Subject: Vacuum cups for our online gripper range

Hello,

We sell robot gripper parts online to small packing and sheet-metal shops. We want a set of four vacuum suction cups, each with its own fitting that mounts in the tool plate and takes the air tube. We expect to sell 20,000 sets a year.

At -80 kPa, in a level lift, the cups should carry 2.3 kg, 1.1 kg, 300 g and 100 g, with a factor of four on the theoretical pull. The flat spots they land on are 50, 32, 20 and 10 mm across. The 1.1 kg cup handles pale, glossy trays and must leave no dark marks. The others meet lightly oiled sheet, and the two small ones must settle on goods lying about 3 degrees off level. The robot stops on touch.

Our buyers' plates are 2 to 6 mm thick, with 14.5 mm holes for the two larger cups and 16.5 mm for the two smaller. Please keep to M14x1 and M16x1.5 mounting threads, which they already stock. On a 3 mm plate, each cup's height should adjust by at least 5 mm. No unit may stand taller than 55 mm, and the set may weigh 250 g.

The tubes are 6 mm polyurethane, within 0.1 mm, and come straight down from above. They must go in and out by hand, with no more than 15 N on any release, and survive an 80 N tug. The workshops run from 0 to 60 °C.

Most returns we see are for loose or missing bits and leaking tubes. Each unit must arrive in one piece after a 1 m parcel drop. A buyer must be able to change a worn cup with ordinary hand tools, without losing the height setting.

The maker is a pneumatic-fittings shop. Two people assemble everything by hand, with no time for anything to cure, and its toolroom can look after only a few new tools, so please share parts where you can.

Regards

**Design reasoning**

**What the lift asks for**

1. **Lip sizes come from the pull.** Four times 2.3 kg is 90.3 N. At 0.08 MPa that needs a sealed circle of √(90.3 / 0.08 × 4/π) = 37.9 mm. The other payloads need 26.2, 13.7 and 7.9 mm. The landing spots cap the lips at 50, 32, 20 and 10 mm. I choose lips of 42, 27.5, 16.5 and 9 mm, which seal on 39.8, 26.7, 15.5 and 8.2 mm and pull 99.5, 44.8, 15.1 and 4.2 N.

2. **Rigid holders, without spring buffers.** The robot stops on touch, so the skirt's own give, 0.5 to 3 mm, has to do. But 3 degrees of tilt take 9 × tan 3° = 0.47 mm of the smallest cup's 0.5: ask how far the robot overruns, and heighten that skirt to suit. The tallest unit stands 49.7 mm; a buffer with 10 mm of stroke would take it to 60 mm, over the limit.

**Holding on to the plate**

3. **A threaded barrel through the hole, with a nut on each side.** The nuts clamp the plate and set the height in one action. A shoulder with one nut would be simpler, but would fix the height.

4. **Thin nuts.** The M14 barrel has full thread from 6.5 to about 24.3 mm above the foot's underside, or 17.8 mm. Two nuts of 4.5 mm and a 3 mm plate leave 5.8 mm to adjust. Ordinary nuts, 0.8 diameters high, would need 22.4 mm for the pair and would not fit. They would also add about 50 g to the set. The M16 nuts are 5.5 mm high and leave 8.5 mm.

5. **Nickel-plated brass, turned from hexagon bar.** The foot measures 14 or 16 mm across flats, the same as the thread, so the smallest bar that holds the thread also makes the foot. Its corners, 16.0 and 18.3 mm across, cannot pass the plate hole. Aluminium would be lighter, but its fine threads gall when reset, and the mass limit doesn't call for it.

**A tube that goes in by hand and stays in**

6. **The port is built into the body.** A barbed stem is hard to pull off by hand. A bought push-in fitting on top would add its own tube depth, about 12 mm, to the height, and one more joint that can leak. Sunk into the barrel, the port adds only the collar and button, 4.7 mm.

7. **One sleeve, collar, claw ring, back ring and seal serve all four units.** This keeps the tool count down: a lower button on the M16 holders would save 0.6 mm of height, but need an eighth mould. From the mouth inward lie release sleeve, collar, claw ring, back ring and lip seal.
   - The claw ring is 0.2 mm spring stainless with 18 teeth on a 5.6 mm bore. An 80 N tug puts 80 / 18 = 4.4 N on each tooth, and pulling makes the teeth bite deeper.
   - The ring is an endless zigzag, because a plain rim would yield as it rolls open.
   - The back ring carries the claws' rim, stops their roll at 23 degrees and keeps them off the seal.
   - The seal's lip has a 5.4 mm bore, so even a 5.9 mm tube stretches it by 0.25 mm a side, or 0.10 mm on the slack side when off centre. Vacuum does not press this lip on the tube; it seals by its own stretch.

8. **A pressed collar shuts the port.** Glue would need curing, and an internal thread would eat into the 1.1 mm between the pocket and the M14 thread's root. Three barbs are 0.015 to 0.051 mm tight on the diameter at the limits. The hold is estimated at 155 N or more.

9. **Acetal sleeves snap into the collar.** Six spring fingers catch behind a step, so the button cannot fall out. It moves 1 mm. The button is 12 mm wide, so an M14 nut, about 12.9 mm inside its thread, still passes over it.

**A cup that a buyer can change**

10. **A hollow screw from below holds the cup.** It carries the air and comes out with a 3 or 2 mm hexagon key, while the nuts stay put. A cup stretched over a barbed nipple needs no screw, but can be pulled off in use.

11. **Metal limits the squeeze.** The screw's cone seats in the foot when the rubber web is 0.7 mm compressed, which is 11 to 15% of its thickness. The buyer cannot crush the web, and it doubles as the gasket. At 1.5 N m the M6 screw pulls about 1.5 / (0.2 × 0.006) = 1,250 N. Over its 9.3 mm² neck that is 134 MPa, or up to 215 with the twist, of about 310 that the brass stands. The M4 screw matches that at 0.4 N m. A hand on a plain key could overstrain it from 0.6, and the M6 from 2.2: both need a stronger metal, or the buyer a torque key.

12. **A bought washer backs the widest cup.** An ISO 7089 M8 washer spreads the largest pull over 16 mm, where the screw's head gives 12 mm.

13. **Rubber to suit the goods.** The 27.5 mm cup is translucent silicone, which leaves no dark marks. The other three are nitrile, for oil. The two small cups have a waist between skirt and neck, so that the skirt can tilt; a plain cone is stiff there.

**How each family is made at 20,000 sets**

- Bodies, nuts, collars and cup screws: turned from brass bar, then nickel plated. The thread reliefs give the threading tool room to run out.
- Sleeve and back ring: injection moulded acetal, with 0.6 degrees of draft on the button, the slits and the ring. The sleeve's mould needs two slides.
- Claw ring: stamped in a progressive die from 301 strip, with the burr on the edge that bites.
- Seal and cups: compression moulded. The tools for the waisted cups split at the waist.
- Bought: the washer.

**Air path**

- One 6 mm tube per unit, pushed 17 mm down from the button's top to a shoulder.
- The narrowest bores are the cup screws', 3.05 mm and 2.05 mm.
- There is no wiring.

**Assembly, one unit**

1. Grease the seal and push it to the gland's floor.
2. Lay in the back ring, funnel up, then the claw ring, tips down.
3. Press in the collar until its flange seats.
4. Snap in the sleeve and see that it springs back.
5. Run on both nuts from the top and lock them together for shipping.
6. Push the cup over its wetted screw, with the washer for the widest cup, and tighten from below to 1.5 N m (M6) or 0.4 N m (M4).
7. Fit a test tube, tug it and check for leaks on glass.

To mount a unit, the buyer takes off the upper nut, passes the barrel up through the plate and refits the nut.

**Check against the brief**

| Target | Verdict |
|---|---|
| 2.3 kg, 1.1 kg, 300 g, 100 g at factor 4 | Met on theoretical pull: 4.4, 4.2, 5.1 and 4.3 times |
| Landing spots 50, 32, 20, 10 mm | The free lips of 42, 27.5, 16.5 and 9 mm fit; pulled flat, not shown. Tightest is the 27.5 mm cup, 33 mm wide if wholly flat: its spread to be tested, and the skirt shortened if it overruns |
| No dark marks; oiled sheet | Met by choice of rubber; grip on oil to be tested |
| Small cups settle at 3 degrees | To be tested |
| Plate holes, 2 to 6 mm plate, threads | Met: barrels of 14 and 16 mm; a 6 mm plate leaves 2.8 and 5.5 mm of thread |
| 5 mm of height setting on 3 mm plate | Met: 5.8 and 8.5 mm |
| 55 mm tall | Met: 49.7 mm at most |
| 250 g a set | Met on estimate: 190 to 205 g |
| Tubes of 5.9 to 6.1 mm go in by hand and don't leak | All pass the 6.2 mm bores; push-in force and leakage to be tested |
| Release within 15 N | About 10 N estimated; to be tested |
| 80 N tug on the tube | To be tested |
| 0 to 60 °C | The materials suit it; grip on a warm, soft tube to be tested |
| Cup change with ordinary hand tools, height kept | Height met, as the nuts stay put; tools open until point 11 is settled |
| 1 m parcel drop in one piece | Every piece is captive; to be tested |
| Two assemblers, nothing to cure | Nothing cures; 80,000 units in 3,400 hours leaves 2.5 minutes each, to be tested |
| Few new tools | Partly met, with seven moulds and one die: all four units share the port's parts, but each cup needs its own mould. Ask whether the toolroom can keep eight; if not, buy cups in |

**Trade-offs I accept**

- A loaded lip slides inward, so the real pull-off is lower: an estimated 61 N and 28 N for the two large cups, about 2.7 and 2.6 times their payloads, not four.
- At -60 kPa, three quarters of the pull remains.
- The claw ring works close to its limit at the notches. The first parts must be cycled and their bores gauged, and the notches eased if these grow.
- At its tightest, the collar's press fit loads the M14 body close to yield. Try a nut over the pressed collar on the first parts; if it binds, narrow the fit's limits. The thicker M16 body makes the collar give more, so before release one must be pressed into it at the tightest fit.
- Both sizes of nut have only 1.5 mm between thread and flats.
- The smallest cup's neck, 11.3 mm, is wider than its lip, so it cannot reach far into a recess narrower than that. Whether the 10 mm spots are sunk is still to be asked.

design.py (build123d, millimetres) builds the pieces and their assembly, and ends with product, the parts list, where each made piece names the folder of its shop programs. Its other words: bodies: what moves as one, the first standing still; show: about six seconds of the product at work; part_of: the larger machine; yearly: how many are made in a year; spec: the ratings, loads, sizes and flows of such a product; tolerances: datums, sizes and fits that matter, by piece.

FILE: design.py
"""Four vacuum cups on fixed bulkhead holders, each with a push-in port for 6 mm tube."""
from math import cos, radians, sin, tan
from types import SimpleNamespace as Sizes

from build123d import *


# Hexagons
HEX_CHAMFER = 30                        # degrees off the face
HEX_FACE_IN = 0.05                      # the chamfer starts this far inside the flats
HEX_BLUNT = 0.08                        # turned off each corner
NUT_LEAD_IN = 0.2

# Push-in port for 6 mm tube, ISO 14743; depths count from the body's top
SEAT_D, SEAT_DEPTH = 11.3, 0.8          # takes the collar's flange
MOUTH_CHAMFER = 0.2
POCKET_D, POCKET_DEPTH = 10.5, 7.8      # its floor carries the back ring
GLAND_D, GLAND_DEPTH = 9.3, 10.9        # takes the seal, with 0.6 over it for the back ring's gate vestige
POCKET_LEAD = 0.12                      # radial lead-in for the seal and the collar
SOCKET_D, SOCKET_DEPTH = 6.2, 12.2      # its floor stops the tube
LEAD_IN = 0.3
TRAVEL = 1.0                            # of the release button; 0.2 is idle, and the rest opens the claws to 6.4 with 8 N and friction

# Collar
FLANGE_D, FLANGE_TOP, FLANGE_R = 11.1, 0.3, 0.3
NECK_D, NECK_EDGE = 9.6, 0.3
COLLAR_H = 1.8
COLLAR_DEPTH = 4.65                     # leaves the claw ring's rim room to rise as it rolls
CATCH_DEPTH = 2.8                       # the step that holds the sleeve
BARB_PRESS, BARB_RISE = 0.015, 0.15     # interference on the diameter (0.035 once plated), height of a barb
PRESS_BAND = 0.018                      # IT7; once plated, the pocket lies up to this much under its size and the barbs over theirs
BARBS, BARB_LAND, BARB_RAMP = 3, 0.5, 0.4
BARB_GAP = 0.4

# Release sleeve; as it opens the claws its fingers close onto the tube, which uses 0.1 of the travel
SLEEVE_BORE, SLEEVE_PLAY = 6.2, 0.15
STEM_D = 8.2
BUTTON_D, RIM_H, CROWN_H = 12, 1.4, 0.5   # the M14 nut passes over it
BUTTON_TOP = COLLAR_H + TRAVEL + RIM_H + CROWN_H
BUTTON_EDGE, MOUTH_R = 0.3, 0.5
HOOK, HOOK_LAND, HOOK_R = 0.3, 0.4, 0.08  # reach behind the collar's step
NOSE_D, NOSE_DEPTH = 6.9, 4.75
FINGERS = 6
SLIT_W, SLIT_L, SLIT_R = 0.6, 5.6, 0.28  # narrower than a claw tooth, and ending inside the collar
DRAFT = 0.6                             # degrees

# Claw ring: an endless zigzag, since a plain rim would yield as it rolls. Each tip presses 0.45 N on the tube with its punched edge;
# the collar takes a pull of up to 50 N, and beyond that the sleeve's nose backs the teeth as well
CLAW_T, CLAW_D, CLAW_BORE = 0.2, 10.4, 5.6
TEETH, TOOTH_W, SLOT_W = 18, 1.05, 0.35         # each tooth is a hairpin round a slot
RIM_W, NOTCH_R = 0.4, 0.25
SLOT_END, KNEE = 3.87, 3.85                     # radii where the slots end, and where the tips bend and begin to narrow
TIP_W, TIP_ANGLE, KNEE_R = 0.6, 55, 0.8
TIP_L = (KNEE - (KNEE_R + CLAW_T) * sin(radians(TIP_ANGLE)) - CLAW_BORE / 2) / cos(radians(TIP_ANGLE))

# Back ring and lip seal
BACK_D, BACK_BORE, BACK_H = 10.3, 6.4, 2.75
FUNNEL_D, ROLL_ANGLE, GUARD_D = 9.6, 23, 8  # the open claws lie on this cone, so that nothing bends them further
WELL_D, WELL_DEPTH, FUNNEL_DEPTH = 7.4, 1.6, 2  # room for their tips, and a lead-in for the tube
BACK_GATE_R = 3.9                           # the gate lies in the lower face, inside the seat and over the gland
SEAL_H, BEAD_H, BEAD_W = 2.5, 0.2, 1.4
SEAL_MOUTH_D, SEAL_HEEL_D = 7.3, 7.7
SEAL_LIP_D, SEAL_LIP_W = 5.4, 0.8
SEAL_LIP_Z, SEAL_GROOVE = 0.3, 0.8

# Hollow cup screws, fitted wet and tightened to 1.5 N m (M6) and 0.4 N m (M4). The shoulder's cone leads it through the cup, and it is
# in the foot's counterbore before the head squeezes the web; the cone then locks and seals in its seat, and limits the squeeze
SQUEEZE = 0.7
M6 = Sizes(d=6, pitch=1.0, length=11, relief_d=4.6, seat_d=8, grip=5.8, head_d=12, head_h=1.5, edge_r=0.6,
           key=3, key_depth=4, bore=3.05, tapped=12.5)
M4 = Sizes(d=4, pitch=0.7, length=8, relief_d=3, seat_d=5, grip=4, head_d=7, head_h=1.5, edge_r=0.4,
           key=2, key_depth=3, bore=2.05, tapped=9.5)
PILOT_DEPTH, PILOT_PLAY = 1.1, 0.1          # the counterbore, down to its 90 degree seat
RELIEF_FLOOR = 0.8                          # the thread runs out over it
KEY_PLAY = 0.04                             # across the flats of the socket
WEB_STRETCH = 0.04                          # the cup's hole is this much under the shoulder
WASHER_D, WASHER_BORE, WASHER_T = 16, 8.4, 1.6  # ISO 7089 M8

# Holders; mounting threads M14x1 and M16x1.5, ISO 261
M14 = Sizes(d=14, pitch=1.0, length=26, foot_af=14, foot_h=5, top_d=12.3, top_h=1.2, top_r=1.5, nut_af=17, nut_h=4.5,
            screw=M6, relief_d=12.7, relief_w=1.5)  # room for the threading tool
M16 = Sizes(d=16, pitch=1.5, length=32.5, foot_af=16, foot_h=5.2, top_d=12.8, top_h=1.4, top_r=2.5, nut_af=19, nut_h=5.5,
            screw=M4, relief_d=14, relief_w=2.3)

# Cups; heights count from the lip. They are rated at an ejector's -80 kPa, on the area inside the sealing land: hold is just under
# that pull, in N, and the payload, in kg, a quarter of it or less, for a level lift. At -60 kPa they give three quarters of both
VACUUM = 0.8                                # bar
INNER_R, RECESS_H = 0.5, 1.3
CUP_42 = Sizes(lip_d=42, lip_h=0.3, neck_d=22, height=14.5, root_z=7.6, blend=3, edge=2, hold=91, payload=2.3,
               land=1.1, stroke=3, ceiling_d=19.5, ceiling_z=5.7, throat_d=16.6, recess_d=17.2, washer=WASHER_T)
CUP_27 = Sizes(lip_d=27.5, lip_h=0.4, neck_d=16.5, height=16, root_z=6.4, blend=4, edge=1.2, hold=42, payload=1.1,
               land=0.4, stroke=2.5, ceiling_d=12.2, ceiling_z=5.8, throat_d=12.2, recess_d=13.2, washer=0)
CUP_16 = Sizes(lip_d=16.5, lip_h=0.5, neck_d=13, height=12.5, waist_d=10, root_z=2.6, waist_z=3.4, neck_z=4.3, edge=0.5, hold=14, payload=0.3,
               land=0.5, stroke=1.2, ceiling_d=8.4, ceiling_z=1.8, throat_d=7.2, recess_d=7.8, washer=0)
CUP_9 = Sizes(lip_d=9, lip_h=0.65, neck_d=11.3, height=10.5, waist_d=8, root_z=1.3, waist_z=2.1, neck_z=3.1, edge=0.5, hold=4, payload=0.1,
              land=0.4, stroke=0.5, ceiling_d=6.3, ceiling_z=1.2, throat_d=6.3, recess_d=7.8, washer=0)

# The four units: place, turn of the foot, and each nut's height over the foot's underside and its turn
FRONT_RIGHT = Sizes(holder=M14, cup=CUP_27, x=24.7, y=0, turn=17, lower=(10.9, -8), upper=(17.1, 29))
FRONT_LEFT = Sizes(holder=M14, cup=CUP_42, x=-11.9, y=7.5, turn=-10, lower=(10.6, 30), upper=(18.7, -9))
REAR_LEFT = Sizes(holder=M16, cup=CUP_16, x=-32.6, y=71, turn=24, lower=(12.3, 32), upper=(18.3, 32))
REAR_RIGHT = Sizes(holder=M16, cup=CUP_9, x=7.2, y=74, turn=22, lower=(12.3, 30), upper=(18.3, 30))
FRONT, REAR = [FRONT_RIGHT, FRONT_LEFT], [REAR_LEFT, REAR_RIGHT]
UNITS = FRONT + REAR


# ---------------------------------------------------------------- outlines, as (r, z)

def hex_outline(af, height):
    """The turned envelope of a hexagon that is chamfered on both faces."""
    face, corner = af / 2 - HEX_FACE_IN, af / 2 / cos(radians(30)) - HEX_BLUNT
    drop = (corner - face) * tan(radians(HEX_CHAMFER))
    return [(face, 0), (corner, drop), (corner, height - drop), (face, height)]


def port_outline():
    """The stepped bore, from the mouth to the start of the tube socket."""
    seat, pocket, gland, socket = SEAT_D / 2, POCKET_D / 2, GLAND_D / 2, SOCKET_D / 2
    return [(seat + MOUTH_CHAMFER, 0), (seat, -MOUTH_CHAMFER), (seat, -SEAT_DEPTH),
            (pocket + POCKET_LEAD, -SEAT_DEPTH), (pocket, -SEAT_DEPTH - LEAD_IN), (pocket, -POCKET_DEPTH),
            (gland + POCKET_LEAD, -POCKET_DEPTH), (gland, -POCKET_DEPTH - LEAD_IN), (gland, -GLAND_DEPTH),
            (socket + LEAD_IN, -GLAND_DEPTH), (socket, -GLAND_DEPTH - LEAD_IN)]


def barb_outline():
    """The collar's barrel, from its inner end up to the flange: each barb is a ramp, a land and a square back."""
    crest = (POCKET_D + BARB_PRESS) / 2
    root, points = crest - BARB_RISE, []
    for k in range(BARBS):
        z = -COLLAR_DEPTH + k * (BARB_RAMP + BARB_LAND + BARB_GAP)
        points += [(root, z), (crest, z + BARB_RAMP), (crest, z + BARB_RAMP + BARB_LAND), (root, z + BARB_RAMP + BARB_LAND)]
    return points[:-2] + [(crest, -SEAT_DEPTH)]


def collar_bore():
    """The collar's inside, from its inner end up: room for the sleeve's hooks, the catch, the guide."""
    guide = (STEM_D + SLEEVE_PLAY) / 2
    room = guide + HOOK + SLEEVE_PLAY / 2
    return [(room, -COLLAR_DEPTH), (room, -CATCH_DEPTH), (guide, -CATCH_DEPTH),
            (guide, COLLAR_H - MOUTH_CHAMFER), (guide + MOUTH_CHAMFER, COLLAR_H)]


def screw_shank(s):
    """From the shoulder's end up to the thread: the seat's cone, the relief's floor and its 45 degree flank."""
    r, relief, shoulder = s.d / 2, s.relief_d / 2, (s.seat_d - PILOT_PLAY) / 2
    apex = PILOT_DEPTH + s.seat_d / 2
    floor_end = apex - relief + RELIEF_FLOOR
    return [(shoulder, apex - shoulder), (relief, apex - relief), (relief, floor_end), (r, floor_end + r - relief)]


def web_level(c, screw):
    """The underside of the cup's web, before it is squeezed."""
    return c.height - (screw.grip - c.washer + SQUEEZE)


def cup_inside(c, screw):
    """From the top down to the lip: the chamfered screw hole, the head's recess, the throat and the skirt."""
    hole = (screw.seat_d - PILOT_PLAY) / 2 * (1 - WEB_STRETCH)
    web_z, recess, throat = web_level(c, screw), c.recess_d / 2, c.throat_d / 2
    points = [(hole + LEAD_IN, c.height), (hole, c.height - LEAD_IN), (hole, web_z + LEAD_IN), (hole + LEAD_IN, web_z),
              (recess, web_z), (recess, web_z - RECESS_H), (throat, web_z - RECESS_H - (recess - throat)),
              (throat, c.ceiling_z), (c.ceiling_d / 2, c.ceiling_z), (c.lip_d / 2 - c.land, 0)]
    return list(dict.fromkeys(points))


def corners_at(sketch, *points):
    return [sketch.vertices().sort_by_distance((*point, 0))[0] for point in points]


def taper(length):
    return length * tan(radians(DRAFT))


# ---------------------------------------------------------------- families of pieces

def holder_body(h):
    """Origin: middle of the foot's underside."""
    r, relief, screw = h.d / 2, h.relief_d / 2, h.screw
    thread_z = h.foot_h + h.relief_w
    with BuildPart() as body:
        # foot hexagon
        with BuildSketch():
            RegularPolygon(h.foot_af / 2, 6, major_radius=False)
        extrude(amount=h.foot_h)
        with BuildSketch(Plane.XZ):
            Polygon((0, 0), *hex_outline(h.foot_af, h.foot_h), (0, h.foot_h), align=None)
        revolve(axis=Axis.Z, mode=Mode.INTERSECT)
        # threaded barrel, with its relief and its rounded nose
        with BuildSketch(Plane.XZ) as barrel:
            Polygon((0, h.foot_h), (relief, h.foot_h), (relief, thread_z - (r - relief)), (r, thread_z),
                    (r, h.length - h.top_h), (h.top_d / 2, h.length), (0, h.length), align=None)
            fillet(corners_at(barrel, (r, h.length - h.top_h)), h.top_r)
        revolve(axis=Axis.Z)
        # tube port
        with BuildSketch(Plane.XZ):
            with Locations((0, h.length)):
                Polygon((0, 0), *port_outline(), (SOCKET_D / 2, -SOCKET_DEPTH), (0, -SOCKET_DEPTH), align=None)
        revolve(axis=Axis.Z, mode=Mode.SUBTRACT)
        # air passage, tapped for the cup screw; the counterbore and seat for its shoulder
        with Locations(-Plane.XY):
            Hole((screw.d - screw.pitch) / 2)
            CounterSinkHole(screw.seat_d / 2, screw.seat_d / 2 + LEAD_IN, PILOT_DEPTH, 90)
        with Locations(-Plane.XY.offset(PILOT_DEPTH)):
            CounterSinkHole(screw.d / 2, screw.seat_d / 2, screw.tapped - PILOT_DEPTH, 90)
    return body.part


def locknut(h):
    """Origin: middle of the lower face."""
    r = h.d / 2
    with BuildPart() as nut:
        with BuildSketch():
            RegularPolygon(h.nut_af / 2, 6, major_radius=False)
        extrude(amount=h.nut_h)
        with BuildSketch(Plane.XZ):
            Polygon(*hex_outline(h.nut_af, h.nut_h), (r + NUT_LEAD_IN, h.nut_h), (r, h.nut_h - NUT_LEAD_IN),
                    (r, NUT_LEAD_IN), (r + NUT_LEAD_IN, 0), align=None)
        revolve(axis=Axis.Z, mode=Mode.INTERSECT)
    return nut.part


def cup_screw(s):
    """Origin: level with the foot's underside; the thread points up."""
    r, relief, shoulder, head = s.d / 2, s.relief_d / 2, (s.seat_d - PILOT_PLAY) / 2, s.head_d / 2
    end = -s.grip - s.head_h
    with BuildPart() as screw:
        with BuildSketch(Plane.XZ) as section:
            Polygon((0, end), (head, end), (head, -s.grip), (shoulder, -s.grip), *screw_shank(s), (r, s.length), (0, s.length), align=None)
            fillet(corners_at(section, (head, -s.grip)), s.edge_r)
            chamfer(corners_at(section, (r, s.length)), r - relief)
            chamfer(corners_at(section, (head, end)), LEAD_IN)
        revolve(axis=Axis.Z)
        # air passage and key socket
        Hole(s.bore / 2)
        with BuildSketch(Plane.XY.offset(end)):
            RegularPolygon((s.key + KEY_PLAY) / 2, 6, major_radius=False)
        extrude(amount=s.key_depth, mode=Mode.SUBTRACT)
    return screw.part


def cone_cup(c):
    """Origin: middle of the lip."""
    lip, neck = c.lip_d / 2, c.neck_d / 2
    with BuildPart() as cup:
        with BuildSketch(Plane.XZ) as section:
            Polygon((lip, 0), (lip, c.lip_h), (neck, c.root_z), (neck, c.height), *cup_inside(c, M6), align=None)
            fillet(corners_at(section, (neck, c.root_z)), c.blend)
            fillet(corners_at(section, (neck, c.height)), c.edge)
            fillet(corners_at(section, (c.recess_d / 2, web_level(c, M6))), M6.edge_r)
            fillet(corners_at(section, (c.throat_d / 2, c.ceiling_z), (c.ceiling_d / 2, c.ceiling_z)), INNER_R)
        revolve(axis=Axis.Z)
    return cup.part


def waisted_cup(c):
    """Origin: middle of the lip. The waist lets the skirt tilt onto the work."""
    lip, neck, waist = c.lip_d / 2, c.neck_d / 2, c.waist_d / 2
    with BuildPart() as cup:
        with BuildSketch(Plane.XZ) as section:
            Polygon((lip, 0), (lip, c.lip_h), (waist, c.root_z), (waist, c.waist_z), (neck, c.neck_z), (neck, c.height),
                    *cup_inside(c, M4), align=None)
            fillet(corners_at(section, (waist, c.root_z), (neck, c.neck_z), (neck, c.height)), c.edge)
            fillet(corners_at(section, (c.recess_d / 2, web_level(c, M4))), M4.edge_r)
            fillet(corners_at(section, (c.throat_d / 2, c.ceiling_z)), INNER_R)
        revolve(axis=Axis.Z)
    return cup.part


# ---------------------------------------------------------------- pieces

def make_body_m14():
    return holder_body(M14)


def make_body_m16():
    return holder_body(M16)


def make_locknut_m14():
    return locknut(M14)


def make_locknut_m16():
    return locknut(M16)


def make_collar():
    """Origin: level with the body's top."""
    rim, neck = (FLANGE_D / 2, FLANGE_TOP), (NECK_D / 2, COLLAR_H)
    with BuildPart() as ring:
        with BuildSketch(Plane.XZ) as section:
            Polygon(*barb_outline(), (FLANGE_D / 2, -SEAT_DEPTH), rim, (NECK_D / 2, FLANGE_TOP), neck,
                    *reversed(collar_bore()), align=None)
            fillet(corners_at(section, rim), FLANGE_R)
            fillet(corners_at(section, neck), NECK_EDGE)
        revolve(axis=Axis.Z)
    return ring.part


def make_release_sleeve():
    """Origin: level with the body's top, the button being out."""
    stem, button, bore = STEM_D / 2, BUTTON_D / 2, SLEEVE_BORE / 2
    hook = stem + SLEEVE_PLAY / 2 + HOOK
    nose_z, under, top = -NOSE_DEPTH, COLLAR_H + TRAVEL, BUTTON_TOP
    rim, mouth = (button - taper(RIM_H), under + RIM_H), (bore + taper(top - under), top)
    with BuildPart() as sleeve:
        # nose, hook, stem and crowned button
        with BuildSketch(Plane.XZ) as section:
            Polygon((bore, under), (bore, nose_z), (NOSE_D / 2, nose_z),
                    (hook, -CATCH_DEPTH - HOOK_LAND), (hook, -CATCH_DEPTH),
                    (stem, -CATCH_DEPTH), (stem, under), (button, under), rim, mouth, align=None)
            fillet(corners_at(section, rim, (button, under)), BUTTON_EDGE)
            fillet(corners_at(section, mouth), MOUTH_R)
            fillet(corners_at(section, (stem, under)), BUTTON_EDGE)
            fillet(corners_at(section, (stem, -CATCH_DEPTH)), HOOK_R)
        revolve(axis=Axis.Z)
        # cross slits, which make spring fingers of the stem
        for k in range(FINGERS // 2):
            with BuildSketch(Plane.XZ.rotated((0, 0, 360 * k / FINGERS))) as slit:
                with Locations((0, nose_z + SLIT_L / 2)):
                    Trapezoid(SLIT_W + 2 * taper(SLIT_L), SLIT_L, 90 - DRAFT)
                fillet(slit.vertices().group_by(Axis.Y)[-1], SLIT_R)
            extrude(amount=button, both=True, mode=Mode.SUBTRACT)
    return sleeve.part


def claw_tip():
    """Points along -x from the knee, and is bent toward the seal so that a pull on the tube wedges it in."""
    centre, lean = (KNEE, -KNEE_R), radians(TIP_ANGLE / 2)
    with BuildPart() as tip:
        with BuildSketch(Plane.XZ):
            with BuildLine():
                outer = CenterArc(centre, KNEE_R + CLAW_T, 90, TIP_ANGLE)
                inner = CenterArc(centre, KNEE_R, 90, TIP_ANGLE)
                leg = (outer % 1) * TIP_L
                Polyline(outer @ 1, outer @ 1 + leg, inner @ 1 + leg, inner @ 1)
                Line(inner @ 0, outer @ 0)
            make_face()
        extrude(amount=TOOTH_W / 2, both=True)
        # the taper, which keeps the gaps between the tips parallel
        reach = (KNEE_R + CLAW_T) * 2 * sin(lean) + TIP_L * cos(lean)
        with BuildSketch(Plane((KNEE, 0, CLAW_T), (-cos(lean), 0, -sin(lean)), (-sin(lean), 0, cos(lean)))):
            with BuildLine():
                Polyline((0, -TOOTH_W / 2), (2 * reach, TOOTH_W / 2 - TIP_W), (2 * reach, TIP_W - TOOTH_W / 2), (0, TOOTH_W / 2), close=True)
            make_face()
        extrude(amount=reach, both=True, mode=Mode.INTERSECT)
    return tip.part


def make_claw_ring():
    """A zigzag of spring strip that rolls about its rim. Origin: middle of the rim's underside."""
    r, tip = CLAW_D / 2, claw_tip()
    with BuildPart() as ring:
        with BuildSketch() as zigzag:
            Circle(r)
            Circle(r - RIM_W, mode=Mode.SUBTRACT)
            with PolarLocations(KNEE, TEETH):
                Rectangle(r - RIM_W / 2 - KNEE, TOOTH_W, align=(Align.MIN, Align.CENTER))
            fillet([v for v in zigzag.vertices() if abs(Vector(v).length - (r - RIM_W)) < 1e-4], NOTCH_R)
            with PolarLocations(r, TEETH):
                SlotOverall(2 * (r - SLOT_END), SLOT_W, mode=Mode.SUBTRACT)
        extrude(amount=CLAW_T)
        with PolarLocations(0, TEETH):
            add(tip)
    return ring.part


def make_back_ring():
    """Carries the claw ring's rim, limits its roll and keeps its teeth off the seal. Origin: middle of the lower face."""
    r, bore, throat = BACK_D / 2, BACK_BORE / 2, BACK_H - FUNNEL_DEPTH
    guard = BACK_H - (FUNNEL_D - GUARD_D) / 2 * tan(radians(ROLL_ANGLE))
    with BuildPart() as ring:
        with BuildSketch(Plane.XZ) as section:
            Polygon((bore, 0), (r - taper(BACK_H), 0), (r, BACK_H), (FUNNEL_D / 2, BACK_H), (GUARD_D / 2, guard),
                    (WELL_D / 2, BACK_H - WELL_DEPTH), (bore + taper(throat), throat), align=None)
            chamfer(corners_at(section, (r, 0)), POCKET_LEAD)
        revolve(axis=Axis.Z)
    return ring.part


def make_tube_seal():
    """A bead seals in the gland and a lip on the tube. Origin: middle of the heel."""
    r, lip, heel = GLAND_D / 2, SEAL_LIP_D / 2, SEAL_HEEL_D / 2
    below, above = (r, (SEAL_H - BEAD_W) / 2), (r, (SEAL_H + BEAD_W) / 2)
    with BuildPart() as seal:
        with BuildSketch(Plane.XZ):
            with BuildLine():
                ThreePointArc(below, (r + BEAD_H, SEAL_H / 2), above)
                Polyline(above, (r, SEAL_H), (SEAL_MOUTH_D / 2, SEAL_H), (lip, SEAL_GROOVE), (lip, SEAL_LIP_Z),
                         (lip + SEAL_LIP_W, SEAL_LIP_Z), (lip + SEAL_LIP_W, SEAL_GROOVE), (heel, SEAL_GROOVE), (heel, 0),
                         (r, 0), below)
            make_face()
        revolve(axis=Axis.Z)
    return seal.part


def make_cup_screw_m6():
    return cup_screw(M6)


def make_cup_screw_m4():
    return cup_screw(M4)


def make_support_washer():
    with BuildPart() as washer:
        with BuildSketch():
            Circle(WASHER_D / 2)
            Circle(WASHER_BORE / 2, mode=Mode.SUBTRACT)
        extrude(amount=WASHER_T)
    return washer.part


def make_suction_cup_27():
    return cone_cup(CUP_27)


def make_suction_cup_42():
    return cone_cup(CUP_42)


def make_suction_cup_16():
    return waisted_cup(CUP_16)


def make_suction_cup_9():
    return waisted_cup(CUP_9)


# ---------------------------------------------------------------- assembly

def on_axis(u, z):
    """The point of a unit's axis that lies z over the underside of its foot."""
    return (u.x, u.y, u.cup.height + z)


def place(u, z, turn=0):
    return Location(on_axis(u, z), (0, 0, turn))


if __name__ == "__main__":
    body_m14, body_m16 = make_body_m14(), make_body_m16()
    nut_m14, nut_m16 = make_locknut_m14(), make_locknut_m16()
    collar, sleeve = make_collar(), make_release_sleeve()
    screw_m6, screw_m4 = make_cup_screw_m6(), make_cup_screw_m4()
    claw_ring, back_ring, tube_seal = make_claw_ring(), make_back_ring(), make_tube_seal()
    assembly = Compound(children=[
        *[place(u, 0, u.turn) * body_m14 for u in FRONT],  # Body M14
        *[place(u, 0, u.turn) * body_m16 for u in REAR],  # Body M16
        *[place(u, *nut) * nut_m14 for u in FRONT for nut in (u.lower, u.upper)],  # Locknut M14
        *[place(u, *nut) * nut_m16 for u in REAR for nut in (u.lower, u.upper)],  # Locknut M16
        *[place(u, u.holder.length - GLAND_DEPTH) * tube_seal for u in UNITS],  # Tube seal
        *[place(u, u.holder.length - POCKET_DEPTH) * back_ring for u in UNITS],  # Back ring
        *[place(u, u.holder.length - POCKET_DEPTH + BACK_H) * claw_ring for u in UNITS],  # Claw ring
        *[place(u, u.holder.length) * collar for u in UNITS],  # Collar
        *[place(u, u.holder.length) * sleeve for u in UNITS],  # Release sleeve
        *[place(u, 0) * screw_m6 for u in FRONT],  # Cup screw M6
        *[place(u, 0) * screw_m4 for u in REAR],  # Cup screw M4
        place(FRONT_LEFT, -M6.grip) * make_support_washer(),  # Support washer-1
        place(FRONT_RIGHT, -CUP_27.height) * make_suction_cup_27(),  # Suction cup 27-1
        place(FRONT_LEFT, -CUP_42.height) * make_suction_cup_42(),  # Suction cup 42-1
        place(REAR_LEFT, -CUP_16.height) * make_suction_cup_16(),  # Suction cup 16-1
        place(REAR_RIGHT, -CUP_9.height) * make_suction_cup_9(),  # Suction cup 9-1
    ])


# ---------------------------------------------------------------- product

def made(name, material, finish, **more):
    return {name: {"folder": name.lower().replace(" ", "_"), "material": material, "finish": finish, **more}}


def thread(size, male, z0, z1):
    return {"male": male, "d": size.d, "pitch": size.pitch, "from": [0, 0, z0], "to": [0, 0, z1]}


def threaded_pieces(h):
    s, brass = h.screw, ("brass C360", "nickel")
    return {**made(f"Body M{h.d}", *brass, threads=[thread(h, True, h.foot_h + h.relief_w, h.length), thread(s, False, PILOT_DEPTH + (s.seat_d - s.d) / 2, s.tapped)]),
            **made(f"Locknut M{h.d}", *brass, threads=[thread(h, False, 0, h.nut_h)]),
            **made(f"Cup screw M{s.d}", *brass, threads=[thread(s, True, screw_shank(s)[-1][1], s.length)])}


def collar_fit(h):
    """The limits of the press fit that holds the port together."""
    pocket, foot = [POCKET_D / 2, 0, h.length - CATCH_DEPTH], [0, (h.relief_d + h.foot_af) / 4, h.foot_h]
    crests = [[r, 0, z + BARB_LAND / 2] for r, z in barb_outline()[1::4]]
    return {f"Body M{h.d}": {"datums": [pocket, foot], "features": [{"at": pocket, "size": [-PRESS_BAND, 0]}]},
            "Collar": {"datums": crests[:1], "features": [{"at": crest, "size": [0, PRESS_BAND]} for crest in crests]}}


def workings(name, u):
    """Bodies, joints, stops, loads and order of assembly of one unit."""
    h, front = u.holder, u in FRONT
    n, k = UNITS.index(u) + 1, (FRONT if front else REAR).index(u) + 1
    body, screw, cup = f"Body M{h.d}-{k}", f"Cup screw M{h.screw.d}-{k}", f"Suction cup {int(u.cup.lip_d)}-1"
    lower_nut, upper_nut = f"Locknut M{h.d}-{2 * k - 1}", f"Locknut M{h.d}-{2 * k}"
    guide, sleeve = f"Collar-{n}", f"Release sleeve-{n}"
    seal, back, claws = f"Tube seal-{n}", f"Back ring-{n}", f"Claw ring-{n}"
    holder, skirt = f"{name} holder", f"{name} skirt"
    washers = ["Support washer-1"] if u.cup.washer else []
    button, lower, upper = f"{name} button", f"{name} lower nut", f"{name} upper nut"
    up, down, per_mm = [0, 0, 1], [0, 0, -1], 360 / h.pitch
    gap = round((u.upper[0] - u.lower[0] - h.nut_h) * per_mm)
    to_foot = round((h.foot_h - u.lower[0]) * per_mm)
    to_top = round((h.length - h.nut_h - u.upper[0]) * per_mm)
    to_off = round((h.length + BUTTON_TOP - u.upper[0]) * per_mm)
    nut_joint = {"type": "screw", "on": holder, "axis": up, "pitch": h.pitch}
    return {
        "bodies": [(holder, [body, seal, back, claws, guide, screw, *washers]), (button, [sleeve]), (lower, [lower_nut]), (upper, [upper_nut])],
        "cups": [cup],
        "joins": [[guide, body, "press"],
                  [sleeve, guide, "snap"],  # the hooks only keep the sleeve captive: it still slides and turns
                  [cup, screw, "press"]],  # the web is stretched over the shoulder and clamped between head and foot
        # nothing slides between cup and holder: the rubber skirt flattens under vacuum, and can also tilt a few degrees
        "joints": [{"name": skirt, "type": "slide", "on": "cups", "moves": holder, "at": (u.x, u.y, u.cup.root_z), "axis": down,
                    "range": [0, u.cup.stroke], "flexes": cup, "holds_by": "load"},
                   {"name": button, "type": "slide", "on": holder, "moves": button, "at": on_axis(u, h.length), "axis": down,
                    "range": [0, TRAVEL]},
                   {"name": upper, "moves": upper, "at": on_axis(u, u.upper[0]), "range": [to_foot - gap, to_off],
                    "after": {lower: to_foot}, "comes_out": True, **nut_joint},
                   {"name": lower, "moves": lower, "at": on_axis(u, u.lower[0]), "range": [to_foot, gap + to_top],
                    "after": {upper: to_top}, **nut_joint}],  # its setting range; it too comes off once the upper nut is away
        "stops": [{"joint": button, "at": 0, "between": [sleeve, guide]},
                  {"joint": button, "at": TRAVEL, "between": [sleeve, guide]},
                  {"joint": upper, "at": to_foot - gap, "between": [upper_nut, lower_nut]},
                  {"joint": lower, "at": to_foot, "between": [lower_nut, body]}],
        "bends": [[claws, sleeve]],
        "tools": [{"on": cup, "at": (u.x, u.y, 0), "payload_kg": u.cup.payload}],
        "carries": [{"on": [cup], "newtons": u.cup.hold}],
        "flows": [{"of": "air", "bar": -VACUUM, "in": on_axis(u, u.cup.lip_h - u.cup.height),
                   "out": on_axis(u, h.length + BUTTON_TOP - RIM_H), "bore": h.screw.key}],
        "mates": [[body, f"M{h.d}x{h.pitch:g}"]],
        "order": [{"put": [body], "from": up, "travel": 50},
                  *[{"put": [copy], "from": up, "travel": 15} for copy in (seal, back, claws, guide, sleeve)],
                  *[{"put": [copy], "from": up, "travel": 30} for copy in (lower_nut, upper_nut)],
                  # the cup is pushed over its screw first: it then holds screw and washer captive, and they are fitted as one
                  {"group": f"{name} cup", "steps": [{"put": [copy], "from": up, "travel": 25} for copy in (screw, *washers, cup)]},
                  {"put": [f"@{name} cup"], "from": down, "travel": 25}],
        "open": [(upper, to_top), (lower, to_foot)],
        "set": [(upper, 0), (lower, 0)],
        "suck": [(skirt, u.cup.stroke)],
        "vent": [(skirt, 0)],
        "press": [(button, TRAVEL)],
        "let go": [(button, 0)],
    }


WORKINGS = [workings(name, u) for name, u in zip(("front right", "front left", "rear left", "rear right"), UNITS)]


def every(key):
    return [item for unit in WORKINGS for item in unit[key]]


product = {
    "name": "Vacuum suction cups with push-in bulkhead holders",
    "yearly": 20000,
    "part_of": "robot vacuum gripper",
    "pieces": {
        **threaded_pieces(M14),
        **threaded_pieces(M16),
        **made("Collar", "brass C360", "nickel"),
        **made("Release sleeve", "acetal (POM)", "black plastic"),
        **made("Claw ring", "stainless spring steel 301", "stainless steel", flexible=True),
        **made("Back ring", "acetal (POM)", "white plastic"),
        **made("Tube seal", "rubber NBR", "black rubber"),
        **made("Suction cup 27", "silicone", "translucent white silicone"),
        **made("Suction cup 42", "rubber NBR", "black rubber"),
        **made("Suction cup 16", "rubber NBR", "black rubber"),
        **made("Suction cup 9", "rubber NBR", "black rubber"),
        "Support washer": {"bought": "ISO7089 M8"},
    },
    "tolerances": {**collar_fit(M14), **collar_fit(M16)},
    # four separate units, each standing on its lip; in use their nuts clamp them to the robot's tool plate
    "bodies": {"cups": every("cups"), **dict(every("bodies"))},
    **{key: every(key) for key in ("joins", "joints", "stops", "bends", "tools", "carries", "order")},
    "show": [{"move": dict(every(step)), "seconds": seconds}
             for step, seconds in (("open", 1.2), ("set", 1.2), ("suck", 1.2), ("vent", 0.7), ("press", 0.7), ("let go", 1))],
    "spec": {"grams": 190,
             "mates": every("mates"), "flows": every("flows")},
}
